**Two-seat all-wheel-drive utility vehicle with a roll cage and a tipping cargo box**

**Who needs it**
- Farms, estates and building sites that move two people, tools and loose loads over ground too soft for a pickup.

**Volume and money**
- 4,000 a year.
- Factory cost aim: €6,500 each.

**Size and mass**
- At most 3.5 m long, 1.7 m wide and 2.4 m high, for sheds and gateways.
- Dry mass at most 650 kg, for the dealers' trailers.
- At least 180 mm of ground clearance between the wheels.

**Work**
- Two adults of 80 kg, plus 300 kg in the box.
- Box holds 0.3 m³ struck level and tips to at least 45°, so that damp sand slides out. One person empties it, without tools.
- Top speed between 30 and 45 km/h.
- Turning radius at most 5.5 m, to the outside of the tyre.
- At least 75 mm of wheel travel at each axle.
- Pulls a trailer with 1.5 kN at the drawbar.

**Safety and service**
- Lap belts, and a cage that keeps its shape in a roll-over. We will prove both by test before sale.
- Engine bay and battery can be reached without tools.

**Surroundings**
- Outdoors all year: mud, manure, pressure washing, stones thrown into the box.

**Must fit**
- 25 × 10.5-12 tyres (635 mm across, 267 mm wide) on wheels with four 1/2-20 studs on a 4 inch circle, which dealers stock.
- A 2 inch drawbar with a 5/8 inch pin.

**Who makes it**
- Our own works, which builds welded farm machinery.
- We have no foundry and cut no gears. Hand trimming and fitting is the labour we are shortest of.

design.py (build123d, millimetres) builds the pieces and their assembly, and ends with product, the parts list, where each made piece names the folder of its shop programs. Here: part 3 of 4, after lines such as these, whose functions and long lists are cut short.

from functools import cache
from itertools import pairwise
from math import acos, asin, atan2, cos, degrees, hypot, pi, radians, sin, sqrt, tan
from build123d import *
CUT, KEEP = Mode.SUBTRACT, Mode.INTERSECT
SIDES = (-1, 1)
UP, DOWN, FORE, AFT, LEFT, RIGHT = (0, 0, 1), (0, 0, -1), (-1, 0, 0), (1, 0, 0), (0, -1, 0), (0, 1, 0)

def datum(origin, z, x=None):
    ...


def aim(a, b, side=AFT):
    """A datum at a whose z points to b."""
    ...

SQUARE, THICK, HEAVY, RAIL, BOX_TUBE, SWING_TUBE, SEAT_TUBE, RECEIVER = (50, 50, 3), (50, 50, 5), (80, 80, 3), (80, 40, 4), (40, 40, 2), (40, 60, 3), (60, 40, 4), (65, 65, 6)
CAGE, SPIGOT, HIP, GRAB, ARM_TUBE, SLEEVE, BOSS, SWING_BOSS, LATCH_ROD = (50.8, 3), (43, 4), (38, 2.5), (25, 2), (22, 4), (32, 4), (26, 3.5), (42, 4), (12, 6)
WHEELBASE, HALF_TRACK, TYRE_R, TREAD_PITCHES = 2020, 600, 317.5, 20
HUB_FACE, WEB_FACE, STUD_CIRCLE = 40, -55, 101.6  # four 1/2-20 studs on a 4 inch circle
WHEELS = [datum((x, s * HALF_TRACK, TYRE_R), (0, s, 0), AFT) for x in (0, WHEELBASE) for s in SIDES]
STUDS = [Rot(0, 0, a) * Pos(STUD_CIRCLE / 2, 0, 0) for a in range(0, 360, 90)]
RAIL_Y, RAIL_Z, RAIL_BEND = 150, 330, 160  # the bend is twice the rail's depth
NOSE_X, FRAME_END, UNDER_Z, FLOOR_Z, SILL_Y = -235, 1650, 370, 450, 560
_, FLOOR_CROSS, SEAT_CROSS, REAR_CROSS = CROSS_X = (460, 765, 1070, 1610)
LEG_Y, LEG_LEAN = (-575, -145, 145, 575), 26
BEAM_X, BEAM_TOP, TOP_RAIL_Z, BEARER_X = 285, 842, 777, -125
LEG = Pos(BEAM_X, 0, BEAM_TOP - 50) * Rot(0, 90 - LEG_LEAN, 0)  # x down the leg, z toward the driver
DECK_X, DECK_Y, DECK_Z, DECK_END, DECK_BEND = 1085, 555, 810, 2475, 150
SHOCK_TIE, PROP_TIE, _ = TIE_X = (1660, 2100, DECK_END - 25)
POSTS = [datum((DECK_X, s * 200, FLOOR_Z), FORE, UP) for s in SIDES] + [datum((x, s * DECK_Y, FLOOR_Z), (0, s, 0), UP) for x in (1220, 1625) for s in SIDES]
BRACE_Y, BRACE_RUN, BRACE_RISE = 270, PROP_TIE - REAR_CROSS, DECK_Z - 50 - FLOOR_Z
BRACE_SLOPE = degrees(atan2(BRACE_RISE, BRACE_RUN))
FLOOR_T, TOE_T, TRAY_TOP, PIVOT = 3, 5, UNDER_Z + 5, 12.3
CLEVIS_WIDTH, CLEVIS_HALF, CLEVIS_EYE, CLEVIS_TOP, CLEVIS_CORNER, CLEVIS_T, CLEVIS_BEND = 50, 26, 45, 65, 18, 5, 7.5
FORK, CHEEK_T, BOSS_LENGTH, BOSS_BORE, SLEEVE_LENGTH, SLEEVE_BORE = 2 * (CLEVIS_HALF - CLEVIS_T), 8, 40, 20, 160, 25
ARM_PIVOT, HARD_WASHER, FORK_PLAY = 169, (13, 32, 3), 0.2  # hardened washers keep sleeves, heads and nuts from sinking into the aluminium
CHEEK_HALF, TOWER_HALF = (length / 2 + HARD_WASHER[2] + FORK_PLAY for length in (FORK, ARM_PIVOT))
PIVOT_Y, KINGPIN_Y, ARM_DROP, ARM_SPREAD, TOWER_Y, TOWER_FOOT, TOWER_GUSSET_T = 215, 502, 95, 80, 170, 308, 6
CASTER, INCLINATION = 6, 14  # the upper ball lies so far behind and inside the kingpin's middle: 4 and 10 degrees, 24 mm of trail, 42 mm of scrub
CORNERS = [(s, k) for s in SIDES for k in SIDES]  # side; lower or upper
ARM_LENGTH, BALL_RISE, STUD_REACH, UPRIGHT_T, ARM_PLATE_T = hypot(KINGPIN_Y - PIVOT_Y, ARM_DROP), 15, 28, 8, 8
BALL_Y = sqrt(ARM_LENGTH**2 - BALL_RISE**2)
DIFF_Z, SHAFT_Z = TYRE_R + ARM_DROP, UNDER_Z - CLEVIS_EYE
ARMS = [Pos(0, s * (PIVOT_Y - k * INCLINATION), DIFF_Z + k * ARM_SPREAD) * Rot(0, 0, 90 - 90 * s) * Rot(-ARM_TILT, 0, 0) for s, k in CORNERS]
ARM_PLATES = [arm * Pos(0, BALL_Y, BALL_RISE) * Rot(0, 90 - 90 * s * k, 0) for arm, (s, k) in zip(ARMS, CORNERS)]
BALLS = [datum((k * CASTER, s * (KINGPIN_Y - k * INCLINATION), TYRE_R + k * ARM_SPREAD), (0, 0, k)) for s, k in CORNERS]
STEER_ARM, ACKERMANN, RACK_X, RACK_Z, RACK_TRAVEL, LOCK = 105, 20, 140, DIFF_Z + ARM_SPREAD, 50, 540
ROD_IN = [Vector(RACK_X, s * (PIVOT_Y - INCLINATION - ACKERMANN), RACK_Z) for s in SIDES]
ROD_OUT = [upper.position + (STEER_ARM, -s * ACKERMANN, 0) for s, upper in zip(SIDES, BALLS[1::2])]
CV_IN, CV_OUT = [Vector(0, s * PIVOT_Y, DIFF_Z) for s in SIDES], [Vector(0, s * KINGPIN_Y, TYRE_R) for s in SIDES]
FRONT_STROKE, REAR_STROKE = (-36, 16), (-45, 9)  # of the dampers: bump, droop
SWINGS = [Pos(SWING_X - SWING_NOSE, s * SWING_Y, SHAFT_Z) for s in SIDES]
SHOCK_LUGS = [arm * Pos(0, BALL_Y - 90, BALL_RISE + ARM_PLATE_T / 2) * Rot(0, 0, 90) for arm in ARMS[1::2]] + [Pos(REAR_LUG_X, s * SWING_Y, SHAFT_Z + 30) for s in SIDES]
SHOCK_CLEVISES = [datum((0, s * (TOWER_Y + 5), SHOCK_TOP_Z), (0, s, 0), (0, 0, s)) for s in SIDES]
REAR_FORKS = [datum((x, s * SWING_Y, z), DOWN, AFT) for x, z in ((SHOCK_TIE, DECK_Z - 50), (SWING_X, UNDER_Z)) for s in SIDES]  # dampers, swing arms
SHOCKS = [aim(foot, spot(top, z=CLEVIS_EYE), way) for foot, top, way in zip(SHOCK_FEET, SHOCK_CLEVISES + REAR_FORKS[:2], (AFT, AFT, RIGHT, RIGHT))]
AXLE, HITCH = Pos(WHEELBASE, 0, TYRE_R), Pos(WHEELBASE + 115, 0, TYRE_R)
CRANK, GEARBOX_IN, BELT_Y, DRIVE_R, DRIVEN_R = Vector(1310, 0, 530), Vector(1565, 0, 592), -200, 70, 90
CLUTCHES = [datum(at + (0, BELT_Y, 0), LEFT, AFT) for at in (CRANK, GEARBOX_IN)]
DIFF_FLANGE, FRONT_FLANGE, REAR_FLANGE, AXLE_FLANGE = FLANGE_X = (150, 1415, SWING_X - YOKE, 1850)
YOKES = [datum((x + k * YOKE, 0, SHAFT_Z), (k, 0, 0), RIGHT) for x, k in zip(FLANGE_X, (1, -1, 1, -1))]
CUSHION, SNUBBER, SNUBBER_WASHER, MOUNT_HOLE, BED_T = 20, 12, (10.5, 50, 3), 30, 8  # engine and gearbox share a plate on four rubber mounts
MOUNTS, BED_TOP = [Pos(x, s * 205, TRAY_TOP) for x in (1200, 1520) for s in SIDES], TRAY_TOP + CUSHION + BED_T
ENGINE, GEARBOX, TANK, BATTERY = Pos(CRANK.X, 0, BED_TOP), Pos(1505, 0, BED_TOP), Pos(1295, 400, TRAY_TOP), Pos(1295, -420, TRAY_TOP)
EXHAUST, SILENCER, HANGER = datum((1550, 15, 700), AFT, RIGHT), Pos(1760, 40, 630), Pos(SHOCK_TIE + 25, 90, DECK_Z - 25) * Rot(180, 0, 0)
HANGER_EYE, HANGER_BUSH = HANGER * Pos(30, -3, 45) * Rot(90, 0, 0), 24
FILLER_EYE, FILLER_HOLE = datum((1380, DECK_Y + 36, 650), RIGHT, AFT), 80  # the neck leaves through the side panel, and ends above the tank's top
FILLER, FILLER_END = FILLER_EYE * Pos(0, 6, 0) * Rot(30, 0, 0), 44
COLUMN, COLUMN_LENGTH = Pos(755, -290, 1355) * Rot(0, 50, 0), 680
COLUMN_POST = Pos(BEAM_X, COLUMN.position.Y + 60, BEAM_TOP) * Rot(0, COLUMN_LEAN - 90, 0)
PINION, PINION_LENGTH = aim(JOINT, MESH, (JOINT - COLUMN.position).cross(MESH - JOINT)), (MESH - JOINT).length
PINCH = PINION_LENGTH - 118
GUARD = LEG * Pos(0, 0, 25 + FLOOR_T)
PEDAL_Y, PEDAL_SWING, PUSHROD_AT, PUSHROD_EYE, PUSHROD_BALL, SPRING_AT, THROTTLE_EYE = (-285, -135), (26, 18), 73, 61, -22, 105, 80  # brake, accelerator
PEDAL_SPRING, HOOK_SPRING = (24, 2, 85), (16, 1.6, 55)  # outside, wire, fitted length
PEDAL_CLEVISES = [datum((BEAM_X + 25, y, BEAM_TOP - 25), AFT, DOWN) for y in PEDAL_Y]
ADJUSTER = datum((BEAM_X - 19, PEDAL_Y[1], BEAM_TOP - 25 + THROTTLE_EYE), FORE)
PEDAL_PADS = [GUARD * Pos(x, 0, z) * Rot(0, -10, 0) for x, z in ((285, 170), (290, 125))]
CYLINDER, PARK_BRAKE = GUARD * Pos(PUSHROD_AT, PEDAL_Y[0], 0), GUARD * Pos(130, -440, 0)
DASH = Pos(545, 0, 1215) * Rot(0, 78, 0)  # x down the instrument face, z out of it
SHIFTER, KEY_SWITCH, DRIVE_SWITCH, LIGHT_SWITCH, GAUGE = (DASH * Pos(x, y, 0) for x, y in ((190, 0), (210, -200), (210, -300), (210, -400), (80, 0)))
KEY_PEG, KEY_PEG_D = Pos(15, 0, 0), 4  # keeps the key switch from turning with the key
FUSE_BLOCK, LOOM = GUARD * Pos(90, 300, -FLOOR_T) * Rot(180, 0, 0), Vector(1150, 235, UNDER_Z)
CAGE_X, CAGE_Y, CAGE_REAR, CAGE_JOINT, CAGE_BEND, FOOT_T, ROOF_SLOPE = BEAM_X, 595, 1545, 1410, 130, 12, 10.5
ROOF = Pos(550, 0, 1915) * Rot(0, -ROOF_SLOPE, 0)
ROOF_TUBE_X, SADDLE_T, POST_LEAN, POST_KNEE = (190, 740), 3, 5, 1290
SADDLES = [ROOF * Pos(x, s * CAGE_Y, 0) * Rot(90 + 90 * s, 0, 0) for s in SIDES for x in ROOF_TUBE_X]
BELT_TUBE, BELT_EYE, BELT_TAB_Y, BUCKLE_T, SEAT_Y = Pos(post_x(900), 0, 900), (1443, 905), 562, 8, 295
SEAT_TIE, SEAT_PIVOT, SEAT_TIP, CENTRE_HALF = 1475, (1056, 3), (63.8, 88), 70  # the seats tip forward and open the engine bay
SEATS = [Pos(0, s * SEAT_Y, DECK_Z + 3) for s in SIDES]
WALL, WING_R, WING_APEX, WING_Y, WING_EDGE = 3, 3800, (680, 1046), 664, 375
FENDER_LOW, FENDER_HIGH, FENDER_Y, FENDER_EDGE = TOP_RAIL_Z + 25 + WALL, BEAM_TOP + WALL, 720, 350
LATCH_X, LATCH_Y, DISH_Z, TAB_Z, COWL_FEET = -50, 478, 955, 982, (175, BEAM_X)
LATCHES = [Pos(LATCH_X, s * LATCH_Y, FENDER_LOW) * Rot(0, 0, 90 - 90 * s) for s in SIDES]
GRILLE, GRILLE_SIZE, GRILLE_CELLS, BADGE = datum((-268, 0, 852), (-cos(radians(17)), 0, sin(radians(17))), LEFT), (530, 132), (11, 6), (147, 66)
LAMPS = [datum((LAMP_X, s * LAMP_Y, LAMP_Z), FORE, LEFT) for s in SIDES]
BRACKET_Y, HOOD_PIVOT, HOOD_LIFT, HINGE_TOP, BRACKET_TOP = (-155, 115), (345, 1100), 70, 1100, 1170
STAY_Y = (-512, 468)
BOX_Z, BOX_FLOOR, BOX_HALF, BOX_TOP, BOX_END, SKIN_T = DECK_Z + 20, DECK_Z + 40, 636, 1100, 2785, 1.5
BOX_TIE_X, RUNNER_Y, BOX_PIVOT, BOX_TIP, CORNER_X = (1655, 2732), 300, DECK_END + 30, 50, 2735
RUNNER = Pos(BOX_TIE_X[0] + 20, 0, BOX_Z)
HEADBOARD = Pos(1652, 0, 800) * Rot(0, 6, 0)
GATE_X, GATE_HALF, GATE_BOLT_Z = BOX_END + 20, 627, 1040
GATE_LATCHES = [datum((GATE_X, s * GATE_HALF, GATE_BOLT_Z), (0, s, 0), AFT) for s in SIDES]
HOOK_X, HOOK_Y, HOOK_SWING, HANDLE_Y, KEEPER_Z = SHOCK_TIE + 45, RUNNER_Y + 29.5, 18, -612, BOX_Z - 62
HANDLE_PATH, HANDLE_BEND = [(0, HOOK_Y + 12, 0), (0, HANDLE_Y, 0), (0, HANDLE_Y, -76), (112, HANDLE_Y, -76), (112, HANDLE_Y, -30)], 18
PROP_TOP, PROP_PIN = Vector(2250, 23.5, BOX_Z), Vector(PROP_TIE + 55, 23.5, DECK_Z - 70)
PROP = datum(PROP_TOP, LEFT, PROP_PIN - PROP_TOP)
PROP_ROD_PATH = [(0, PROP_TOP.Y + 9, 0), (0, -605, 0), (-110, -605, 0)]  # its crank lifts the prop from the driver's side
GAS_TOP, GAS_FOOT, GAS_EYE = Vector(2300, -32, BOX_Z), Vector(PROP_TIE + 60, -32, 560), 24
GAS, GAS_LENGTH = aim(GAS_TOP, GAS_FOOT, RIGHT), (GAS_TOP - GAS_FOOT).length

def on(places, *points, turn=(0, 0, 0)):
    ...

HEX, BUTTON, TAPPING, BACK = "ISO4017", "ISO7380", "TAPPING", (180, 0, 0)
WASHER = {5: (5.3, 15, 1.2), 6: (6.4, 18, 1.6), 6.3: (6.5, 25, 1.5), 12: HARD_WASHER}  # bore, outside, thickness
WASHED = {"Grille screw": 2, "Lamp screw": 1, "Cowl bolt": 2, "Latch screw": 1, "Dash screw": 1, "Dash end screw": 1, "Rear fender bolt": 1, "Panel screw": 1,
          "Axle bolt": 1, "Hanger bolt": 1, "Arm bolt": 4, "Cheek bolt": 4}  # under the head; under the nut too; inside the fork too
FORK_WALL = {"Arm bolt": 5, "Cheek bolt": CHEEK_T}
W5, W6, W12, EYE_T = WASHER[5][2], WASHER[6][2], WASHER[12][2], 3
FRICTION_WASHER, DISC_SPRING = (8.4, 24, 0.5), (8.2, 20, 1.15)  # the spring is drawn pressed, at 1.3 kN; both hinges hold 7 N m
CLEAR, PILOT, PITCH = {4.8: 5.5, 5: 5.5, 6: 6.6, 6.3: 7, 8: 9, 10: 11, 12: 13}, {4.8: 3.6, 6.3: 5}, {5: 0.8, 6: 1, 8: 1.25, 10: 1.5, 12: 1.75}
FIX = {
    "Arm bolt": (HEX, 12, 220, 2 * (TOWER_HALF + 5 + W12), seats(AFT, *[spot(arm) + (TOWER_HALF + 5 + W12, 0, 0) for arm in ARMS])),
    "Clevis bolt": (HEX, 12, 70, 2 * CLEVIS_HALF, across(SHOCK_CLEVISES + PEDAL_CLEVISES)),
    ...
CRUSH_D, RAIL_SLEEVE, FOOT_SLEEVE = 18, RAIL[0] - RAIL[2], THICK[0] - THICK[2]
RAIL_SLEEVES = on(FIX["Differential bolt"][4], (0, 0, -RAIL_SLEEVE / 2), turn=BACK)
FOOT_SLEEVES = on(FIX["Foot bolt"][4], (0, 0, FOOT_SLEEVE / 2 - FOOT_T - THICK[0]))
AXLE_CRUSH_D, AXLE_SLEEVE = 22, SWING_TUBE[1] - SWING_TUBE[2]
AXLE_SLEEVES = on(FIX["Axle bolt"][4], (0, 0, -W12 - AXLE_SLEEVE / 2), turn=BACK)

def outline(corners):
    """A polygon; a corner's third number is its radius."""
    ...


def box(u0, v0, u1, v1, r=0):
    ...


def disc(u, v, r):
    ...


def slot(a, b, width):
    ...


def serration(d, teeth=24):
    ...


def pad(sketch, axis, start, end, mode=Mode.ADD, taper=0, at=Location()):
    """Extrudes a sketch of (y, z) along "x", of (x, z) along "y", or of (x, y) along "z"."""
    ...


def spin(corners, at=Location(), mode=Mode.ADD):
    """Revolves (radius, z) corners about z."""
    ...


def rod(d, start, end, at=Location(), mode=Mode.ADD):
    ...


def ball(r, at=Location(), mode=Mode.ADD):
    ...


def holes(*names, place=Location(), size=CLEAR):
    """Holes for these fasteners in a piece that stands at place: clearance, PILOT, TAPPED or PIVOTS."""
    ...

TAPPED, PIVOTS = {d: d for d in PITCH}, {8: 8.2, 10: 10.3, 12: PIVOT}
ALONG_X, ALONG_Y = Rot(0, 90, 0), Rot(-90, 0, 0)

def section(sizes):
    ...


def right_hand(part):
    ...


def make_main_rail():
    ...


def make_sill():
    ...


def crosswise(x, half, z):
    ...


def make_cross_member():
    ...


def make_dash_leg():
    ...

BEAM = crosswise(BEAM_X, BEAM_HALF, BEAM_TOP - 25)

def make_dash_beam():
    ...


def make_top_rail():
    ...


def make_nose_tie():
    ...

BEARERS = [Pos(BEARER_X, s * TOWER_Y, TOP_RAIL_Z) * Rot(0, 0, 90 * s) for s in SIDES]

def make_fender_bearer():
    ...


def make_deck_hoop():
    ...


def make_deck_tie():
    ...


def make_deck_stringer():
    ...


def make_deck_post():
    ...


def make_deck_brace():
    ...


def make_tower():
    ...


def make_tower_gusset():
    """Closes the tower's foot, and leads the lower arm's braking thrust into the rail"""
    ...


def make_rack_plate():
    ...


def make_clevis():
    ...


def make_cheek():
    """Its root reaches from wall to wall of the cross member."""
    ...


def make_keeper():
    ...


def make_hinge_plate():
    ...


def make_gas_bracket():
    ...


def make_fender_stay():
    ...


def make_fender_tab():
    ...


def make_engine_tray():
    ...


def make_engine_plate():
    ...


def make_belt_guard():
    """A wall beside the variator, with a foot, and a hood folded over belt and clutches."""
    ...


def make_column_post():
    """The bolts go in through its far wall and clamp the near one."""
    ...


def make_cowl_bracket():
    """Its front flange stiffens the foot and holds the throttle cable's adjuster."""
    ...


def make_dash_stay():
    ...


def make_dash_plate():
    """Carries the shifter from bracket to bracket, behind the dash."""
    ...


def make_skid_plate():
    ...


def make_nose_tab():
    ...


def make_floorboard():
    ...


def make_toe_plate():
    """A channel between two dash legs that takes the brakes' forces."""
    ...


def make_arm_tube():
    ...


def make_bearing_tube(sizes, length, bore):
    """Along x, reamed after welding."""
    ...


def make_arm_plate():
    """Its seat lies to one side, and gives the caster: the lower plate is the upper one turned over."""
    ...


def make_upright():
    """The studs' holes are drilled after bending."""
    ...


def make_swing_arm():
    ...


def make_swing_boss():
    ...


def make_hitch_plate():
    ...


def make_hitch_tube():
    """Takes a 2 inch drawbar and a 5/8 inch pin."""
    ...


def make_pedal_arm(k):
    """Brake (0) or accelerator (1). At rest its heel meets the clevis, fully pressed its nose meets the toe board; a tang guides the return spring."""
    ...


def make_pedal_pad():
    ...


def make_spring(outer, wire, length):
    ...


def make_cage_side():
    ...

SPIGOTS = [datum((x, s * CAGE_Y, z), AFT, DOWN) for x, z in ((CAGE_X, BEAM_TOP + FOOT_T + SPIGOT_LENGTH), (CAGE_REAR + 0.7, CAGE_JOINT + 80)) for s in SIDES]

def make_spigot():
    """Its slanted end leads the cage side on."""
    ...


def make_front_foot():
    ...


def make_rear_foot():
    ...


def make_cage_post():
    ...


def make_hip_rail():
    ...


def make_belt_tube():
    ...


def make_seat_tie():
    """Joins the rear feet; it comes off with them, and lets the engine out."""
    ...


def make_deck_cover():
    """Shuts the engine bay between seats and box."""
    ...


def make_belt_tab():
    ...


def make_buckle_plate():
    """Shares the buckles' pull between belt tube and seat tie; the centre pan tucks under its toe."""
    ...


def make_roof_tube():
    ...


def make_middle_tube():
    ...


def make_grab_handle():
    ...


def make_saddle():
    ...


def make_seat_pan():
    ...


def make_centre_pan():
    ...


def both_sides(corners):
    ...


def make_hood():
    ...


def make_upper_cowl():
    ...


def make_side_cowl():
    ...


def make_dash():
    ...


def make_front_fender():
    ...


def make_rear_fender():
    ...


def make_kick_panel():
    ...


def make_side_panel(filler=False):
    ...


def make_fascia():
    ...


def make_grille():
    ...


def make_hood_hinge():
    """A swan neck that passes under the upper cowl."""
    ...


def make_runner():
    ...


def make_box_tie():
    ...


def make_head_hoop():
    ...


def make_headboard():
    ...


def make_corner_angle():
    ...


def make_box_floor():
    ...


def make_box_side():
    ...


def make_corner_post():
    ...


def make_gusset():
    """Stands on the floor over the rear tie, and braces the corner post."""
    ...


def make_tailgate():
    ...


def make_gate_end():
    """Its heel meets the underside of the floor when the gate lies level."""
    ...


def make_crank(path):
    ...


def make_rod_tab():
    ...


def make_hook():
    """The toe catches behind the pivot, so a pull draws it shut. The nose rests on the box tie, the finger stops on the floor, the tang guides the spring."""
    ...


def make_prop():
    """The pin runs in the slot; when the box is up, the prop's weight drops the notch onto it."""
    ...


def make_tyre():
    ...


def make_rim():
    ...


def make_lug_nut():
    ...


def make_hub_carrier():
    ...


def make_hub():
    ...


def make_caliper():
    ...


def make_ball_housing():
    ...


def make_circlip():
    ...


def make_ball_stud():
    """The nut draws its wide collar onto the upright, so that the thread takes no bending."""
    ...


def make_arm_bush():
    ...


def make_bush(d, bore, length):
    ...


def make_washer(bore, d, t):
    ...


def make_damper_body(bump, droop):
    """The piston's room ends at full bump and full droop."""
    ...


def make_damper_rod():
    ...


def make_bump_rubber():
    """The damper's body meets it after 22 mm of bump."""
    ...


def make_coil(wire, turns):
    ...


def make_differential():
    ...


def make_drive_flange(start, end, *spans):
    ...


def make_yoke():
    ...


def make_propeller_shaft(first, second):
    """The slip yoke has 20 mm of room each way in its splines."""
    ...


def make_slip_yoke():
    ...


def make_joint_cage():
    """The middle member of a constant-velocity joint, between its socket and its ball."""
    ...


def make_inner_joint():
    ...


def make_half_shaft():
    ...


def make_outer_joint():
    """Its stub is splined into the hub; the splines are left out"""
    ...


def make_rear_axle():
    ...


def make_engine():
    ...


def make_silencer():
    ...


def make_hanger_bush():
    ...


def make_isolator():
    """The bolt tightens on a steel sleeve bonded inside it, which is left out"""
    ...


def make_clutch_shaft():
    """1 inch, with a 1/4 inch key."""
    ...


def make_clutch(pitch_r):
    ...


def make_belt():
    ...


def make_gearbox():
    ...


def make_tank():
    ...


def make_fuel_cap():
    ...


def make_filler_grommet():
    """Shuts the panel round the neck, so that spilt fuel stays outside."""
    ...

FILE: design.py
def make_battery():
    with BuildPart() as p:
        pad(box(-125, -95, 125, 95, 6), "z", 0, 18)
        pad(box(-104, -87, 104, 87, 6), "z", 18, 215)
        for s in SIDES:
            rod(17, 215, 233, Pos(s * 75, 55, 0))
        holes("Tray bolt", place=BATTERY, size=TAPPED)
    return p.part


def make_main_fuse():
    with BuildPart() as p:
        pad(box(-45, -15, 15, 15, 6), "z", 0, 16)
        rod(17, 0, 16, mode=CUT)
    return p.part


def make_grommet():
    with BuildPart() as p:
        spin([(21, -2), (27, -2), (27, 0), (25, 0), (25, 5), (27, 5), (27, 7), (21, 7)])
    return p.part


def make_rack_housing():
    axis = Pos(RACK_X, 0, RACK_Z) * ALONG_Y
    with BuildPart() as p:
        rod(46, -70, 70, axis)
        pad(box(-92, 530, 92, 570, 10), "x", TOWER_HALF + 11, TOWER_HALF + 35)
        pad(box(TOWER_HALF + 20, RACK_Z, RACK_X, 560), "y", 5, 55)
        rod(44, PINION_LENGTH - 95, PINION_LENGTH + 20, PINION)
        rod(22.2, -80, 80, axis, CUT)
        rod(18.2, PINION_LENGTH - 100, PINION_LENGTH + 10, PINION, CUT)
        holes("Rack bolt", size=TAPPED)
    return p.part


def make_rack():
    """The bellows' collars meet the housing at full lock."""
    end = ROD_IN[1].Y
    half = [(0, end), (6, end), (6, end - 20), (12, end - 22), (20, end - 28), (14, end - 35), (20, end - 42), (14, end - 48), (20, 70 + RACK_TRAVEL), (11, 70 + RACK_TRAVEL)]
    with BuildPart() as p:
        spin(half + [(r, -z) for r, z in half[::-1]])
        for s in SIDES:
            ball(12, Pos(0, 0, s * end))
    return p.part


def make_lower_shaft():
    """It ends in a slit, serrated clamp, whose bolt lies in the pinion's groove."""
    with BuildPart() as p:
        spin([(0, 0), (6, 0), (6, 32), (14, 38), (14, 70), (9, 75), (9, PINCH - 30), (0, PINCH - 30)])
        ball(15)
        pad(box(-14, -12, 19, 12, 4), "z", PINCH - 30, PINCH + 16)
        pad(serration(18.1), "z", PINCH - 21, PINCH + 16, CUT)
        pad(box(0, -1, 20, 1), "z", PINCH - 21, PINCH + 16, CUT)
        rod(6.1, -16, 16, ALONG_Y, CUT)
        holes("Pinch bolt", place=PINION)
    return p.part


def make_column_joint():
    with BuildPart() as p:
        ball(18)
        rod(6, -22, 22, ALONG_X)
        ball(15.1, mode=CUT)
        rod(6, -17, 17, ALONG_Y)
        split(bisect_by=Plane.XY.offset(4), keep=Keep.BOTTOM)
    return p.part


def make_pinion():
    with BuildPart() as p:
        pad(serration(18), "z", PINCH - 17, PINCH + 20)
        rod(18, PINCH + 20, PINION_LENGTH - 25)
        rod(10, PINION_LENGTH - 25, PINION_LENGTH + 8)
        pad(section((20, 3.6)), "z", PINCH - 6, PINCH + 6, CUT)
    return p.part


def make_tie_rod():
    length = (ROD_OUT[0] - ROD_IN[0]).length
    with BuildPart() as p:
        spin([(0, -4), (16, -4), (16, 22), (8, 30), (8, length - 10), (0, length - 10)])
        pad(disc(0, length, 19), "y", -5, 5)
        ball(12.1, mode=CUT)
        ball(14.1, Pos(0, 0, length), CUT)
    return p.part


def make_rod_ball():
    with BuildPart() as p:
        ball(14)
        rod(15, -13, STUD_REACH)
        rod(12.1, -15, 40, mode=CUT)
        pad(box(-20, -20, 20, 20), "z", -20, -13, CUT)
    return p.part


def make_column():
    with BuildPart() as p:
        spin([(10.1, -118), (42, -118, 8), (58, -230, 200), (62, -420, 40), (24, -445), (24, -620), (10.1, -620)])
        pad(box(-30, -568, 30, -472, 8), "y", 15, 35)
        holes("Column bolt", place=COLUMN, size=TAPPED)
    return p.part


def make_column_shaft():
    with BuildPart() as p:
        end = -COLUMN_LENGTH
        spin([(0, end - 5), (23, end - 5), (23, end + 40), (16, end + 59.8), (10, end + 59.8), (10, -117.8), (16, -117.8), (16, -85), (0, -85)])
        with BuildSketch(Plane.XY.offset(-85)):
            RegularPolygon(9.5, 6, major_radius=False)
        extrude(amount=34)
        ball(18.1, Pos(0, 0, end), CUT)
        rod(6.1, -25, 25, COLUMN.inverse() * PINION * ALONG_X, CUT)
        holes("Wheel bolt", place=COLUMN, size=TAPPED)
    return p.part


def make_steering_wheel():
    with BuildPart() as p:
        Torus(172, 17)
        spin([(0, -85), (40, -85, 6), (62, -30, 15), (55, -12, 8), (0, -12)])
        for angle, root in ((0, 42), (98, 46), (-98, 46)):
            ends = [Plane((x, 0, z), x_dir=RIGHT, z_dir=AFT) * box(-half, -t, half, t, t - 1) for x, z, half, t in ((30, -34, root, 15), (110, -15, 26, 10), (168, 0, 30, 9))]
            add(Rot(0, 0, angle) * Solid.make_loft([end.wire() for end in ends]))
        with BuildSketch(Plane.XY.offset(-85)):
            RegularPolygon(9.53, 6, major_radius=False)
        extrude(amount=36, mode=CUT)
        rod(30, -40, 0, mode=CUT)
        holes("Wheel bolt", place=COLUMN)
    return p.part


def make_master_cylinder():
    with BuildPart() as p:
        face = -FLOOR_T - TOE_T
        pad(slot((0, -26), (0, 26), 38), "z", face - 14, face)
        rod(36, -140, face)
        rod(44, 0, 55, Pos(0, 0, -105) * Rot(0, -90, 0))  # reservoir
        rod(19.1, -76, 0, mode=CUT)
        holes("Cylinder bolt", place=CYLINDER, size=TAPPED)
    return p.part


def make_piston():
    with BuildPart() as p:
        rod(19, -45, PUSHROD_BALL + 8)
        ball(6.1, Pos(0, 0, PUSHROD_BALL), CUT)
        rod(10, PUSHROD_BALL, 0, mode=CUT)
    return p.part


def make_pushrod():
    """Its ball swivels in the piston, its fork is pinned to the pedal."""
    with BuildPart() as p:
        ball(6, Pos(0, 0, PUSHROD_BALL))
        rod(8, PUSHROD_BALL, PUSHROD_EYE - 24)
        pad(box(-9, PUSHROD_EYE - 25, 9, PUSHROD_EYE + 10, 4), "y", -10, 10)
        pad(box(-10, PUSHROD_EYE - 19, 10, PUSHROD_EYE + 11), "y", -5.2, 5.2, CUT)
        holes("Pushrod bolt", place=CYLINDER, size=PIVOTS)
    return p.part


def make_adjuster():
    with BuildPart() as p:
        spin([(1.5, -14), (3, -14), (3, 0), (5, 0), (5, 12), (2.6, 12), (2.6, 4), (1.5, 4)])
    return p.part


def make_lever_base():
    with BuildPart() as p:
        pad(outline([(-38, 0), (38, 0), (30, 50, 20), (-30, 50, 20)]), "y", -16, 16)
        pad(box(-40, 18, 40, 60), "y", -6.2, 6.2, CUT)
        pad(disc(0, 32, 4.1), "y", -20, 20, CUT)
        holes("Parking brake screw", place=PARK_BRAKE, size=TAPPED)
    return p.part


def make_lever():
    with BuildPart() as p:
        pad(disc(0, 32, 12), "y", -6, 6)
        pad(disc(0, 32, 4), "y", -16, 16)
        spin([(0, 40), (5, 40), (5, 105), (16, 112, 6), (16, 145, 10), (0, 145)])
    return p.part


def make_parking_pedal():
    arm = Pos(0, 0, 32) * Rot(0, 40, 0)
    with BuildPart() as p:
        pad(disc(0, 32, 12), "y", -6, 6)
        pad(disc(0, 32, 4), "y", -16, 16)
        pad(box(-8, 0, 8, 150), "y", -6, 6, at=arm)
        pad(box(-30, 115, 30, 165, 8), "x", -12, -8, at=arm)
    return p.part


def make_fuse_block():
    with BuildPart() as p:
        pad(box(-40, -55, 40, 55, 6), "z", 0, 45)
        holes("Fuse block screw", place=FUSE_BLOCK, size=TAPPED)
    return p.part


def make_panel_unit(d, knob):
    """Its barbs snap behind the dash."""
    with BuildPart() as p:
        r = d / 2
        spin([(0, -40), (r - 1, -40), (r - 1, -10), (r + 0.5, -WALL - 0.1), (r - 0.1, -WALL - 0.1), (r - 0.1, 0), (r + 4, 0), (r + 4, 4), (0, 4)])
        if knob:
            pad(box(-10, -2, 10, 2), "z", 4, 4 + knob)
    return p.part


def make_key_switch():
    with BuildPart() as p:
        add(make_panel_unit(20, 25))
        rod(38, 0, 4)
        rod(KEY_PEG_D - 0.2, -WALL - 1, 0, KEY_PEG)
    return p.part


def make_headlamp():
    with BuildPart() as p:
        pad(box(-80, -40, 80, 40, 12), "z", 0, 22)
        fillet(p.edges().group_by(Axis.Z)[-1], 6)
        pad(box(-52, -32, 52, 32, 24), "z", 0, -35, taper=25)
        rod(26, -52, -35)
        holes("Lamp screw", place=LAMPS[0], size=TAPPED)
    return p.part


def make_latch_base():
    with BuildPart() as p:
        pad(box(-15, -28, 15, 28, 4), "z", 0, 12)
        pad(outline([(-12, 12), (12, 12), (10, 36, 8), (-10, 36, 8)]), "x", -15, 15)
        pad(box(-9.2, -14, 9.2, 14), "z", 12, 40, CUT)
        pad(disc(0, 25, 3.1), "x", -20, 20, CUT)
        holes("Latch screw", place=LATCHES[0], size=TAPPED)
    return p.part


def make_latch_strap():
    seat = TAB_Z + 3 - FENDER_LOW
    with BuildPart() as p:
        pad(disc(0, 25, 9), "x", -9, 9)
        pad(disc(0, 25, 3), "x", -15, 15)
        spin([(0, 30), (6, 30), (6, seat), (12, seat), (12, seat + 8, 3), (7, seat + 12), (7, seat + 42), (0, seat + 42)])
        pad(outline([(-26, seat + 34, 3), (-18, seat + 38), (18, seat + 38), (26, seat + 34, 3), (24, seat + 52, 10), (-24, seat + 52, 10)]), "y", -8, 8)
    return p.part


def make_seat():
    rings = []
    # y, height of the back, thickness lost at the edge, rise of the bolsters
    for y, high, thin, rise in ((-220, 470, 26, 10), (-205, 535, 8, 22), (-160, 570, 0, 14), (0, 582, 0, 0), (160, 570, 0, 14), (205, 535, 8, 22), (220, 470, 26, 10)):
        line = [(1075 + thin, 0, 20), (1075 + thin, 150 + rise - thin, 55), (1385 - rise + thin, 125 + rise - thin, 70), (1462 - rise + thin / 2, high, 30), (1562 - thin / 2, high, 30), (1528 - thin, 215, 200), (1445 - thin, 0, 30)]
        rings.append(Plane.XZ.offset(-y) * outline([(x, z + thin / 3 * (z == 0), r) for x, z, r in line]).wire())
    with BuildPart() as p:
        add(Solid.make_loft(rings))
        pad(box(1150, -165, 1420, 165, 20), "z", 0, 20)
        pad(outline(both_sides([(-165, 130, 20), (60, 135, 200), (175, 100, 25)])), "z", -10, 60, CUT, at=Pos(1424, 0, 350) * Rot(0, -80.5, 0))  # back panel
        pad(box(-115, -130, 105, 130, 25), "z", -10, 60, CUT, at=Pos(1235, 0, 137) * Rot(0, 4.6, 0))  # cushion panel
        pad(box(1000, -250, 1600, 250), "z", -20, 0, CUT)
        holes("Seat bolt", place=SEATS[0], size=TAPPED)
    return p.part


def make_seat_hinge():
    """The fixed leaf with its pin; the detents in its knuckle are left out"""
    x, z = SEAT_PIVOT
    with BuildPart() as p:
        pad(box(x, -78, x + 32, 78), "z", -3, 0)
        pad(disc(x, z, 6), "y", -78, 78)
        pad(disc(x, z, 3), "y", -118, 118)
        holes("Pan screw", place=SEATS[0])
    return p.part


def make_seat_bracket():
    """The moving leaf: it lies on the deck hoop, and its cranked arms reach under the pan."""
    x, z = SEAT_PIVOT
    with BuildPart() as p:
        pad(outline([(x, 0), (1128, 0), (1134, -3), (1420, -3), (1420, -6), (1133, -6), (1127, -3), (x, -3)]), "y", -165, 165)
        pad(disc(x, z, 6), "y", -165, 165)
        pad(box(x - 10, -78.2, x + 35, 78.2), "z", -10, 10, CUT)
        pad(box(1150, -115, 1450, 115, 20), "z", -10, 10, CUT)
        pad(disc(x, z, 3.1), "y", -120, 120, CUT)
        holes("Seat bolt", place=SEATS[0])
    return p.part


def make_buckle():
    with BuildPart() as p:
        pad(box(-18, -18, 170, 18, 14), "z", 0, 4)
        pad(box(150, -26, 235, 26, 10), "z", 0, 28)
        pad(box(185, -15, 222, 15, 4), "z", 24, 28, CUT)
        rod(CLEAR[12], 0, 4, mode=CUT)
    return p.part


def make_retractor():
    with BuildPart() as p:
        pad(outline([(-32, -32, 14), (45, -32), (70, -24), (150, -20), (150, 20), (70, 24), (45, 32), (-32, 32, 14)]), "z", 0, 36)
        pad(outline([(150, -24), (175, -24), (182, -14), (220, -14, 6), (220, 14, 6), (182, 14), (175, 24), (150, 24)]), "z", 15, 21)  # tongue
        pad(box(194, -7, 210, 7), "z", 14, 22, CUT)
        rod(12, 0, 24, mode=CUT)
    return p.part


def make_gate_latch():
    with BuildPart() as p:
        pad(box(SKIN_T - 15, -16, 12, 16, 3), "z", -85, -12)
        rod(10.2, -85, 0, mode=CUT)
        holes("Gate latch screw", place=GATE_LATCHES[0], size=TAPPED)
        pad(box(-6.5, -8, -5.1, 8), "z", -80, -20)
    return p.part


def make_gate_plunger():
    with BuildPart() as p:
        spin([(0, -105), (10, -105, 3), (10, -85), (5, -85), (5, 22, 2), (0, 22)])
    return p.part


def gas_eye(z):
    pad(disc(0, z, 10), "x", 0.2 - GAS_EYE / 2, GAS_EYE / 2 - 0.2)
    pad(disc(0, z, 4.1), "x", -GAS_EYE, GAS_EYE, CUT)


def make_gas_spring():
    with BuildPart() as p:
        spin([(0, 6), (6, 6), (6, 16), (11, 20), (11, 245), (5.1, 245), (5.1, 233), (9, 233), (9, 35), (0, 35)])
        gas_eye(0)
    return p.part


def make_gas_rod():
    with BuildPart() as p:
        spin([(0, 45), (8.9, 45), (8.9, 53), (5, 53), (5, GAS_LENGTH - 6), (0, GAS_LENGTH - 6)])
        gas_eye(GAS_LENGTH)
    return p.part


HEADS = {5: (8, 3.5, 6.3), 6: (10, 4, 7), 8: (13, 5.3, 9.2), 10: (16, 6.4, 11.4), 12: (18, 7.5, 14.4), 16: (24, 10, 19.6), 20: (30, 12.5, 24)}  # across flats, head, lock nut


@cache
def make_screw(standard, d, length):
    with BuildPart() as p:
        if standard == HEX:
            with BuildSketch():
                RegularPolygon(HEADS[d][0] / 2, 6, major_radius=False)
            extrude(amount=HEADS[d][1])
        else:
            r, high = (0.95 * d, 0.8 * d) if standard == TAPPING else (0.875 * d, 0.55 * d)
            spin([(0, 0), (r, 0), (r, 0.3 * high), (0.55 * r, high), (0, high)])
        rod(d, -length, 0)
    return p.part


@cache
def make_nut(d):
    flats, _, high = HEADS[d]
    with BuildPart() as p:
        with BuildSketch():
            RegularPolygon(flats / 2, 6, major_radius=False)
        extrude(amount=0.74 * high)
        rod(0.9 * flats, 0, high)
        rod(d, 0, high, mode=CUT)
    return p.part


def screws(name):
    standard, d, length, _, heads = FIX[name]
    return [head * make_screw(standard, d, length) for head in heads]


def nuts(name):
    _, d, _, grip, heads = FIX[name]
    return [head * Pos(0, 0, -grip) * Rot(*BACK) * make_nut(d) for head in heads]


def washers(name):
    """Those under the heads, those under the nuts, then those inside the forks."""
    _, d, _, grip, heads = FIX[name]
    t = WASHER[d][2]
    inside = t + FORK_WALL.get(name, 0) + FORK_PLAY
    return [head * Pos(0, 0, -depth) * make_washer(*WASHER[d]) for depth in (t, grip, inside + t, grip - inside)[:WASHED[name]] for head in heads]


def copies(piece, places):
    return [place * piece for place in places]


def pair(y, place=Location()):
    return [Pos(0, s * y, 0) * place for s in SIDES]


def turned(place):
    """A place on the passenger's side, and the same turned round to the driver's."""
    return [Rot(0, 0, 180) * place, place]


BOSSES = on(REAR_FORKS[2:] + PEDAL_CLEVISES, (0, 0, CLEVIS_EYE), turn=(90, 0, 0)) + pair(RUNNER_Y, Pos(BOX_PIVOT, 0, BOX_Z) * ALONG_Y)
BALL_HOUSINGS = [arm * Pos(s * k * CASTER, BALL_Y, BALL_RISE) * Rot(90 - 90 * k, 0, 0) for arm, (s, k) in zip(ARMS, CORNERS)]
TETHER_EYES = [head * Pos(0, 0, -FIX[name][3]) for name in ("Post anchor", "Gate anchor") for head in FIX[name][4]]
MAIN_FUSE = BATTERY * Pos(-75, 55, 215)
HOOKS = pair(HOOK_Y, Pos(HOOK_X, 0, BOX_Z))
HOOK_SPRINGS = on(HOOKS, (45, 0, 20 - HOOK_SPRING[2]))
PEDAL_SPRINGS = [GUARD * Pos(SPRING_AT, y, 0) for y in PEDAL_Y]
BUCKLES = [Pos(BELT_EYE[0], s * BUCKLE_T / 2, BELT_EYE[1]) * Rot(0, -137 - 4 * s, 0) * Rot(-90 * s, 0, 0) for s in SIDES]
RETRACTORS = [Pos(BELT_EYE[0], s * (BELT_TAB_Y - 2.5), BELT_EYE[1]) * Rot(0, -141, 0) * Rot(90 * s, 0, 0) for s in SIDES]

if __name__ == "__main__":
    assembly = Compound(children=[
        *copies(make_main_rail(), pair(RAIL_Y)),  # Main rail
        *copies(make_sill(), pair(SILL_Y, Pos(405, 0, FLOOR_Z - 40))),  # Sill
        *copies(make_cross_member(), [crosswise(x, SILL_Y - 40, FLOOR_Z - 40) for x in CROSS_X]),  # Cross member
        *copies(make_dash_leg(), [Pos(0, y, 0) * LEG for y in LEG_Y]),  # Dash leg
        BEAM * make_dash_beam(),  # Dash beam
        *copies(make_top_rail(), pair(LEG_Y[2], Pos(NOSE_X + 80, 0, TOP_RAIL_Z))),  # Top rail
        *copies(make_nose_tie(), [crosswise(NOSE_X + 25, RAIL_Y - 20, z) for z in (570, TOP_RAIL_Z - 10)]),  # Nose tie
        *copies(make_fender_bearer(), BEARERS),  # Fender bearer
        make_deck_hoop(),  # Deck hoop
        *copies(make_deck_tie(), [crosswise(x, DECK_Y - 25, DECK_Z - 25) for x in TIE_X]),  # Deck tie
        *copies(make_deck_stringer(), pair(BRACE_Y, Pos(SHOCK_TIE + 25, 0, DECK_Z - 25))),  # Deck stringer

        *copies(make_deck_post(), POSTS),  # Deck post
        *copies(make_deck_brace(), pair(BRACE_Y, Pos(REAR_CROSS, 0, FLOOR_Z) * Rot(0, -BRACE_SLOPE, 0))),  # Deck brace
        *copies(make_tower(), turned(Pos(0, TOWER_Y, 0))),  # Tower
        *copies(make_tower_gusset(), turned(Pos(0, TOWER_Y, 0))),  # Tower gusset
        make_rack_plate(),  # Rack plate
        *copies(make_clevis(), SHOCK_CLEVISES + PEDAL_CLEVISES),  # Clevis
        *copies(make_cheek(), on(REAR_FORKS, *[(0, s * (CHEEK_HALF + CHEEK_T / 2), 0) for s in SIDES])),  # Cheek
        *copies(make_keeper(), pair(HOOK_Y)),  # Keeper
        *copies(make_hinge_plate(), [*[Pos(DECK_END, s * RUNNER_Y + k * 24, DECK_Z - 25) for s in SIDES for k in SIDES], Pos(PROP_TIE + 25, 30, DECK_Z - 25) * Rot(*BACK), HANGER]),  # Hinge plate
        make_engine_tray(),  # Engine tray
        make_engine_plate(),  # Engine plate
        make_belt_guard(),  # Belt guard
        make_gas_bracket(),  # Gas bracket
        *copies(make_fender_stay(), [Location(), Pos(0, 0, 2 * DECK_Z - 95) * Rot(*BACK)]),  # Fender stay
        *copies(make_fender_tab(), pair(DECK_Y)),  # Fender tab
        *copies(make_dash_stay(), [Pos(0, y, 0) for y in STAY_Y]),  # Dash stay
        COLUMN_POST * make_column_post(),  # Column post
        make_toe_plate(),  # Toe plate
        DASH * make_dash_plate(),  # Dash plate
        *copies(make_cowl_bracket(), [Pos(0, y, 0) for y in BRACKET_Y]),  # Cowl bracket
        make_skid_plate(),  # Skid plate
        *copies(make_nose_tab(), pair(RAIL_Y)),  # Nose tab
        make_floorboard(),  # Floorboard
        *copies(make_arm_tube(), ARMS),  # Arm tube
        *copies(make_bearing_tube(SLEEVE, SLEEVE_LENGTH, SLEEVE_BORE), on(ARMS, (-SLEEVE_LENGTH / 2, 0, 0))),  # Arm sleeve
        *copies(make_arm_plate(), ARM_PLATES),  # Arm plate
        *copies(make_clevis(), SHOCK_LUGS),  # Shock lug
        *copies(make_arm_bush(), [arm * Rot(0, s * 90, 0) * Pos(0, 0, SLEEVE_LENGTH / 2) for arm in ARMS for s in SIDES]),  # Arm bush
        *copies(make_bush(18, 12.2, ARM_PIVOT), [arm * ALONG_X for arm in ARMS]),  # Arm pivot
        *copies(make_ball_housing(), BALL_HOUSINGS),  # Ball joint housing
        *copies(make_circlip(), on(BALL_HOUSINGS, (0, 0, ARM_PLATE_T / 2))),  # Circlip
        *copies(make_ball_stud(), BALLS),  # Ball joint stud
        *copies(make_nut(16), on(BALLS, (0, 0, STUD_REACH + UPRIGHT_T))),  # Ball joint nut
        WHEELS[0] * make_upright(),  # Left upright
        WHEELS[1] * right_hand(make_upright()),  # Right upright
        *copies(make_swing_arm(), SWINGS),  # Swing arm
        *copies(make_bush(AXLE_CRUSH_D, 13, AXLE_SLEEVE), AXLE_SLEEVES),  # Axle sleeve
        *copies(make_swing_boss(), on(BOSSES[:2], (0, 0, BOSS_LENGTH / 2), turn=(0, 90, 0))),  # Swing boss
        *copies(make_bush(34.4, 16.1, FORK - 0.4), BOSSES[:2]),  # Swing bush
        *copies(make_bearing_tube(BOSS, BOSS_LENGTH, BOSS_BORE), on(BOSSES[2:], (0, 0, BOSS_LENGTH / 2), turn=(0, 90, 0))),  # Pivot boss
        *copies(make_bush(BOSS_BORE + 0.05, 16.1, BOSS_LENGTH), BOSSES[2:]),  # Pivot bush
        *copies(make_bush(16, 12.2, FORK), BOSSES),  # Pivot sleeve
        *copies(make_damper_body(*FRONT_STROKE), SHOCKS[:2]),  # Front damper body
        *copies(make_damper_rod(), SHOCKS[:2]),  # Front damper rod
        *copies(make_bump_rubber(), SHOCKS[:2]),  # Front bump rubber
        *copies(make_coil(12, 9), SHOCKS[:2]),  # Front coil
        *copies(make_damper_body(*REAR_STROKE), SHOCKS[2:]),  # Rear damper body
        *copies(make_damper_rod(), SHOCKS[2:]),  # Rear damper rod
        *copies(make_bump_rubber(), SHOCKS[2:]),  # Rear bump rubber
        *copies(make_coil(16, 7), SHOCKS[2:]),  # Rear coil
        HITCH * make_hitch_plate(),  # Hitch plate
        HITCH * Pos(8, 0, 0) * make_hitch_tube(),  # Hitch tube
        *copies(make_tyre(), WHEELS),  # Tyre
        *copies(make_rim(), WHEELS),  # Rim
        *copies(make_lug_nut(), on([wheel * stud for wheel in WHEELS for stud in STUDS], (0, 0, HUB_FACE + 4))),  # Lug nut
        *copies(make_hub_carrier(), WHEELS[:2]),  # Hub bearing
        *copies(make_hub(), WHEELS[:2]),  # Front hub
        *copies(make_nut(20), on(WHEELS[:2], (0, 0, 24))),  # Hub nut
        *copies(make_hub(), WHEELS[2:]),  # Rear hub
        *copies(make_caliper(), WHEELS),  # Caliper
        make_differential(),  # Differential
        *copies(make_bush(CRUSH_D, 10.5, RAIL_SLEEVE), RAIL_SLEEVES),  # Rail sleeve
        make_drive_flange(70, DIFF_FLANGE, (DIFF_FLANGE - 14, DIFF_FLANGE)),  # Differential pinion
        *copies(make_bush(40, 29.96, 70), pair(77, Pos(0, 0, DIFF_Z) * ALONG_Y)),  # Differential output
        *copies(make_inner_joint(), [datum(p, (0, s, 0), AFT) for p, s in zip(CV_IN, SIDES)]),  # Inner joint
        *copies(make_half_shaft(), map(aim, CV_IN, CV_OUT)),  # Half shaft
        *copies(make_outer_joint(), WHEELS[:2]),  # Outer joint
        *copies(make_joint_cage(), map(aim, CV_IN + CV_OUT, CV_OUT + CV_IN)),  # Joint cage
        *copies(make_yoke(), YOKES[:2]),  # Front yoke
        YOKES[0] * make_propeller_shaft(*YOKES[:2]),  # Front shaft
        YOKES[1] * make_slip_yoke(),  # Front slip yoke
        *copies(make_yoke(), YOKES[2:]),  # Rear yoke
        YOKES[2] * make_propeller_shaft(*YOKES[2:]),  # Rear shaft
        YOKES[3] * make_slip_yoke(),  # Rear slip yoke
        make_rear_axle(),  # Rear axle
        make_drive_flange(AXLE_FLANGE, WHEELBASE - 70, (AXLE_FLANGE, AXLE_FLANGE + 13.8)),  # Axle pinion
        ENGINE * make_engine(),  # Engine
        make_silencer(),  # Silencer
        HANGER_EYE * make_hanger_bush(),  # Hanger bush
        *copies(make_isolator(), MOUNTS),  # Isolator
        *copies(make_washer(10.4, 48, SNUBBER), on(MOUNTS, (0, 0, -5 - SNUBBER))),  # Snubber
        *copies(make_washer(*SNUBBER_WASHER), on(MOUNTS, (0, 0, -5 - SNUBBER - SNUBBER_WASHER[2]))),  # Snubber washer
        CLUTCHES[0] * make_clutch_shaft(),  # Crankshaft
        CLUTCHES[0] * make_clutch(DRIVE_R),  # Drive clutch
        datum(CLUTCHES[0].position, LEFT, GEARBOX_IN - CRANK) * make_belt(),  # Belt
        CLUTCHES[1] * make_clutch(DRIVEN_R),  # Driven clutch
        GEARBOX * make_gearbox(),  # Gearbox
        CLUTCHES[1] * make_clutch_shaft(),  # Gearbox input
        make_drive_flange(FRONT_FLANGE, REAR_FLANGE, (FRONT_FLANGE, FRONT_FLANGE + 14.8), (REAR_FLANGE - 13.8, REAR_FLANGE)),  # Gearbox output
        TANK * make_tank(),  # Fuel tank
        FILLER * Pos(0, 0, FILLER_END) * make_fuel_cap(),  # Fuel cap
        FILLER_EYE * make_filler_grommet(),  # Filler grommet
        BATTERY * make_battery(),  # Battery
        MAIN_FUSE * make_main_fuse(),  # Main fuse
        Pos(LOOM) * make_grommet(),  # Grommet
        make_rack_housing(),  # Rack housing
        Pos(RACK_X, 0, RACK_Z) * ALONG_Y * make_rack(),  # Rack
        PINION * make_pinion(),  # Pinion
        PINION * make_lower_shaft(),  # Lower shaft
        PINION * make_column_joint(),  # Column joint
        *copies(make_tie_rod(), map(aim, ROD_IN, ROD_OUT)),  # Tie rod
        *copies(make_rod_ball(), map(Pos, ROD_OUT)),  # Rod end ball
        COLUMN * make_column(),  # Column
        COLUMN * make_column_shaft(),  # Column shaft
        COLUMN * make_steering_wheel(),  # Steering wheel
        Pos(0, PEDAL_Y[0], 0) * make_pedal_arm(0),  # Pedal arm
        Pos(0, PEDAL_Y[1], 0) * make_pedal_arm(1),  # Accelerator arm
        *copies(make_pedal_pad(), [Pos(0, y, 0) * place for y, place in zip(PEDAL_Y, PEDAL_PADS)]),  # Pedal pad
        *copies(make_spring(*PEDAL_SPRING), PEDAL_SPRINGS),  # Pedal spring
        ADJUSTER * make_adjuster(),  # Adjuster
        ADJUSTER * Pos(0, 0, -3) * Rot(*BACK) * make_nut(6),  # Adjuster nut
        CYLINDER * make_master_cylinder(),  # Master cylinder
        CYLINDER * make_piston(),  # Piston
        CYLINDER * make_pushrod(),  # Pushrod
        PARK_BRAKE * make_lever_base(),  # Parking brake base
        PARK_BRAKE * make_parking_pedal(),  # Parking brake pedal
        SHIFTER * make_lever_base(),  # Shifter base
        SHIFTER * make_lever(),  # Shifter lever
        FUSE_BLOCK * make_fuse_block(),  # Fuse block
        KEY_SWITCH * make_key_switch(),  # Key switch
        DRIVE_SWITCH * make_panel_unit(20, 8),  # Drive switch
        LIGHT_SWITCH * make_panel_unit(20, 8),  # Light switch
        GAUGE * make_panel_unit(52, 0),  # Hour meter
        *copies(make_cage_side(), pair(CAGE_Y)),  # Cage side
        *copies(make_spigot(), SPIGOTS),  # Spigot
        *copies(make_front_foot(), [Location(), Pos(0, 0, 2 * BEAM_TOP + FOOT_T) * Rot(*BACK)]),  # Front foot
        *copies(make_rear_foot(), [Location(), Pos(0, 0, 2 * DECK_Z + FOOT_T) * Rot(*BACK)]),  # Rear foot
        *copies(make_bush(CRUSH_D, 10.5, FOOT_SLEEVE), FOOT_SLEEVES),  # Foot sleeve
        *copies(make_cage_post(), pair(CAGE_Y)),  # Cage post
        *copies(make_hip_rail(), pair(CAGE_Y)),  # Hip rail
        BELT_TUBE * Rot(0, POST_LEAN, 0) * crosswise(0, CAGE_Y - 12, 0) * make_belt_tube(),  # Belt tube
        *copies(make_belt_tab(), pair(BELT_TAB_Y)),  # Belt tab
        make_buckle_plate(),  # Buckle plate
        crosswise(SEAT_TIE, DECK_Y - 30, DECK_Z - SEAT_TUBE[1] / 2) * make_seat_tie(),  # Seat tie
        make_deck_cover(),  # Deck cover
        make_centre_pan(),  # Centre pan

        *copies(make_seat_hinge(), SEATS),  # Seat hinge
        *copies(make_seat_bracket(), SEATS),  # Seat bracket
        *copies(make_roof_tube(), [ROOF * crosswise(x, CAGE_Y - 15, 0) for x in ROOF_TUBE_X]),  # Roof tube
        ROOF * Pos(ROOF_TUBE_X[0] + 12, 0, 0) * make_middle_tube(),  # Middle tube
        ROOF * Pos(0, 430, 0) * make_grab_handle(),  # Grab handle
        *copies(make_saddle(), SADDLES),  # Saddle
        *copies(make_seat_pan(), [Location(), Pos(0, 0, 2 * DECK_Z + 3) * Rot(*BACK)]),  # Seat pan
        *copies(make_seat(), SEATS),  # Seat
        *copies(make_buckle(), BUCKLES),  # Buckle
        *copies(make_retractor(), RETRACTORS),  # Retractor
        make_fascia(),  # Fascia
        GRILLE * make_grille(),  # Grille
        *copies(make_headlamp(), LAMPS),  # Headlamp
        make_hood(),  # Hood
        *copies(make_hood_hinge(), [Pos(0, y, 0) for y in BRACKET_Y]),  # Hood hinge
        *copies(make_washer(*FRICTION_WASHER), on(FIX["Hood bolt"][4], (0, 0, -3.5))),  # Friction washer
        *copies(make_washer(*DISC_SPRING), on(FIX["Hood bolt"][4], (0, 0, -FIX["Hood bolt"][3]))),  # Disc spring
        *copies(make_latch_base(), LATCHES),  # Latch base
        *copies(make_latch_strap(), LATCHES),  # Latch strap
        make_upper_cowl(),  # Upper cowl
        make_side_cowl(),  # Left cowl
        right_hand(make_side_cowl()),  # Right cowl
        make_dash(),  # Dash
        make_front_fender(),  # Left front fender
        right_hand(make_front_fender()),  # Right front fender
        make_kick_panel(),  # Kick panel
        make_side_panel(),  # Left panel
        right_hand(make_side_panel(filler=True)),  # Right panel
        make_rear_fender(),  # Left rear fender
        right_hand(make_rear_fender()),  # Right rear fender
        *copies(make_runner(), [Pos(0, k * RUNNER_Y, 0) * RUNNER for k in (-1, 0, 1)]),  # Runner
        *copies(make_box_tie(), [crosswise(x, 600, BOX_Z) for x in BOX_TIE_X]),  # Box tie
        HEADBOARD * make_head_hoop(),  # Head hoop
        HEADBOARD * make_headboard(),  # Headboard
        *copies(make_corner_angle(), [HEADBOARD * Pos(0, s * BOX_HALF, 185) * Rot(90 - 90 * s, 0, 0) for s in SIDES]),  # Corner angle
        make_box_floor(),  # Box floor
        make_box_side(),  # Left side
        right_hand(make_box_side()),  # Right side
        make_corner_post(),  # Left corner post
        right_hand(make_corner_post()),  # Right corner post
        *copies(make_gusset(), [Location(), Pos(2 * BOX_TIE_X[1] + 35, 0, 0) * Rot(0, 0, 180)]),  # Gusset
        make_tailgate(),  # Tailgate
        *copies(make_gate_end(), pair(GATE_HALF + 2)),  # Gate end
        *copies(make_gate_latch(), GATE_LATCHES),  # Gate latch
        *copies(make_gate_plunger(), GATE_LATCHES),  # Gate plunger
        *copies(make_bush(20, 12.2, 6), pair(BOX_HALF - 1.75, Pos(GATE_X, 0, BOX_Z) * ALONG_Y) + pair(HOOK_Y - 6.2, Pos(HOOK_X, 0, BOX_Z) * ALONG_Y) + [Pos(PROP_TOP.X, -23.3, BOX_Z) * ALONG_Y]),  # Spacer
        *copies(make_washer(6.4, 14, EYE_T), TETHER_EYES),  # Tether eye
        Pos(HOOK_X, HANDLE_Y + 27, BOX_Z) * make_rod_tab(),  # Rod tab
        Pos(HOOK_X, 0, BOX_Z) * make_crank(HANDLE_PATH),  # Latch rod
        *copies(make_hook(), HOOKS),  # Hook
        *copies(make_spring(*HOOK_SPRING), HOOK_SPRINGS),  # Hook spring
        PROP * make_prop(),  # Prop
        Pos(PROP_TOP.X, 0, BOX_Z) * make_crank(PROP_ROD_PATH),  # Prop rod
        GAS * make_gas_spring(),  # Gas spring
        GAS * make_gas_rod(),  # Gas rod
        *screws("Arm bolt"),  # Arm bolt
        *washers("Arm bolt"),  # Arm bolt washer
        *nuts("Arm bolt"),  # Arm bolt nut
        *screws("Clevis bolt"),  # Clevis bolt
        *nuts("Clevis bolt"),  # Clevis bolt nut
        *screws("Cheek bolt"),  # Cheek bolt
        *washers("Cheek bolt"),  # Cheek bolt washer
        *nuts("Cheek bolt"),  # Cheek bolt nut
        *screws("Lug bolt"),  # Lug bolt
        *nuts("Lug bolt"),  # Lug bolt nut
        *screws("Rod end bolt"),  # Rod end bolt
        *nuts("Rod end bolt"),  # Rod end bolt nut
        *screws("Hub bolt"),  # Hub bolt
        *screws("Caliper bolt"),  # Caliper bolt
        *screws("Axle bolt"),  # Axle bolt
        *washers("Axle bolt"),  # Axle bolt washer
        *nuts("Axle bolt"),  # Axle bolt nut
        *screws("Hitch bolt"),  # Hitch bolt
        *screws("Differential bolt"),  # Differential bolt
        *nuts("Differential bolt"),  # Differential bolt nut
        *screws("Rack bolt"),  # Rack bolt
        *screws("Column bolt"),  # Column bolt
        *screws("Pinch bolt"),  # Pinch bolt
        *nuts("Pinch bolt"),  # Pinch bolt nut
        *screws("Wheel bolt"),  # Wheel bolt
        *screws("Engine bolt"),  # Engine bolt
        *screws("Gearbox bolt"),  # Gearbox bolt
        *screws("Mount bolt"),  # Mount bolt
        *nuts("Mount bolt"),  # Mount bolt nut
        *screws("Guard bolt"),  # Guard bolt
        *nuts("Guard bolt"),  # Guard bolt nut
        *screws("Tray bolt"),  # Tray bolt
        *screws("Clutch bolt"),  # Clutch bolt
        *screws("Flange bolt"),  # Flange bolt
        *screws("Exhaust bolt"),  # Exhaust bolt
        *screws("Hanger bolt"),  # Hanger bolt
        *washers("Hanger bolt"),  # Hanger bolt washer
        *nuts("Hanger bolt"),  # Hanger bolt nut
        *screws("Cylinder bolt"),  # Cylinder bolt
        *screws("Pushrod bolt"),  # Pushrod bolt
        *nuts("Pushrod bolt"),  # Pushrod bolt nut
        *screws("Parking brake screw"),  # Parking brake screw
        *screws("Fuse block screw"),  # Fuse block screw
        *screws("Shifter screw"),  # Shifter screw
        *screws("Floor screw"),  # Floor screw
        *screws("Spring screw"),  # Spring screw
        *screws("Fender screw"),  # Fender screw
        *screws("Rear fender screw"),  # Rear fender screw
        *screws("Rear fender bolt"),  # Rear fender bolt
        *washers("Rear fender bolt"),  # Rear fender bolt washer
        *nuts("Rear fender bolt"),  # Rear fender bolt nut
        *screws("Panel screw"),  # Panel screw
        *washers("Panel screw"),  # Panel screw washer
        *screws("Fascia screw"),  # Fascia screw
        *screws("Grille screw"),  # Grille screw
        *washers("Grille screw"),  # Grille screw washer
        *nuts("Grille screw"),  # Grille screw nut
        *screws("Lamp screw"),  # Lamp screw
        *washers("Lamp screw"),  # Lamp screw washer
        *screws("Cowl screw"),  # Cowl screw
        *screws("Cowl bolt"),  # Cowl bolt
        *washers("Cowl bolt"),  # Cowl bolt washer
        *nuts("Cowl bolt"),  # Cowl bolt nut
        *screws("Latch screw"),  # Latch screw
        *washers("Latch screw"),  # Latch screw washer
        *screws("Upper cowl screw"),  # Upper cowl screw
        *screws("Hood screw"),  # Hood screw
        *screws("Hood bolt"),  # Hood bolt
        *nuts("Hood bolt"),  # Hood bolt nut
        *screws("Dash screw"),  # Dash screw
        *washers("Dash screw"),  # Dash screw washer
        *nuts("Dash screw"),  # Dash screw nut
        *screws("Dash end screw"),  # Dash end screw
        *washers("Dash end screw"),  # Dash end screw washer
        *nuts("Dash end screw"),  # Dash end screw nut
        *screws("Seat bolt"),  # Seat bolt
        *screws("Pan screw"),  # Pan screw
        *screws("Foot bolt"),  # Foot bolt
        *nuts("Foot bolt"),  # Foot bolt nut
        *screws("Cage bolt"),  # Cage bolt
        *nuts("Cage bolt"),  # Cage bolt nut
        *screws("Saddle bolt"),  # Saddle bolt
        *nuts("Saddle bolt"),  # Saddle bolt nut
        *screws("Retractor bolt"),  # Retractor bolt
        *screws("Buckle bolt"),  # Buckle bolt
        *nuts("Buckle bolt"),  # Buckle bolt nut
        *screws("Hinge bolt"),  # Hinge bolt
        *nuts("Hinge bolt"),  # Hinge bolt nut
        *screws("Gas spring bolt"),  # Gas spring bolt
        *nuts("Gas spring bolt"),  # Gas spring bolt nut
        *screws("Gas rod bolt"),  # Gas rod bolt
        *nuts("Gas rod bolt"),  # Gas rod bolt nut
        *screws("Prop pin"),  # Prop pin
        *nuts("Prop pin"),  # Prop pin nut
        *screws("Side screw"),  # Side screw
        *nuts("Side screw"),  # Side screw nut
        *screws("Corner screw"),  # Corner screw
        *nuts("Corner screw"),  # Corner screw nut
        *screws("Headboard screw"),  # Headboard screw
        *nuts("Headboard screw"),  # Headboard screw nut
        *screws("Gate bolt"),  # Gate bolt
        *nuts("Gate bolt"),  # Gate bolt nut
        *screws("Gate latch screw"),  # Gate latch screw
        *screws("Post anchor"),  # Post anchor
        *nuts("Post anchor"),  # Post anchor nut

        *screws("Gate anchor"),  # Gate anchor
        *nuts("Gate anchor"),  # Gate anchor nut
    ])
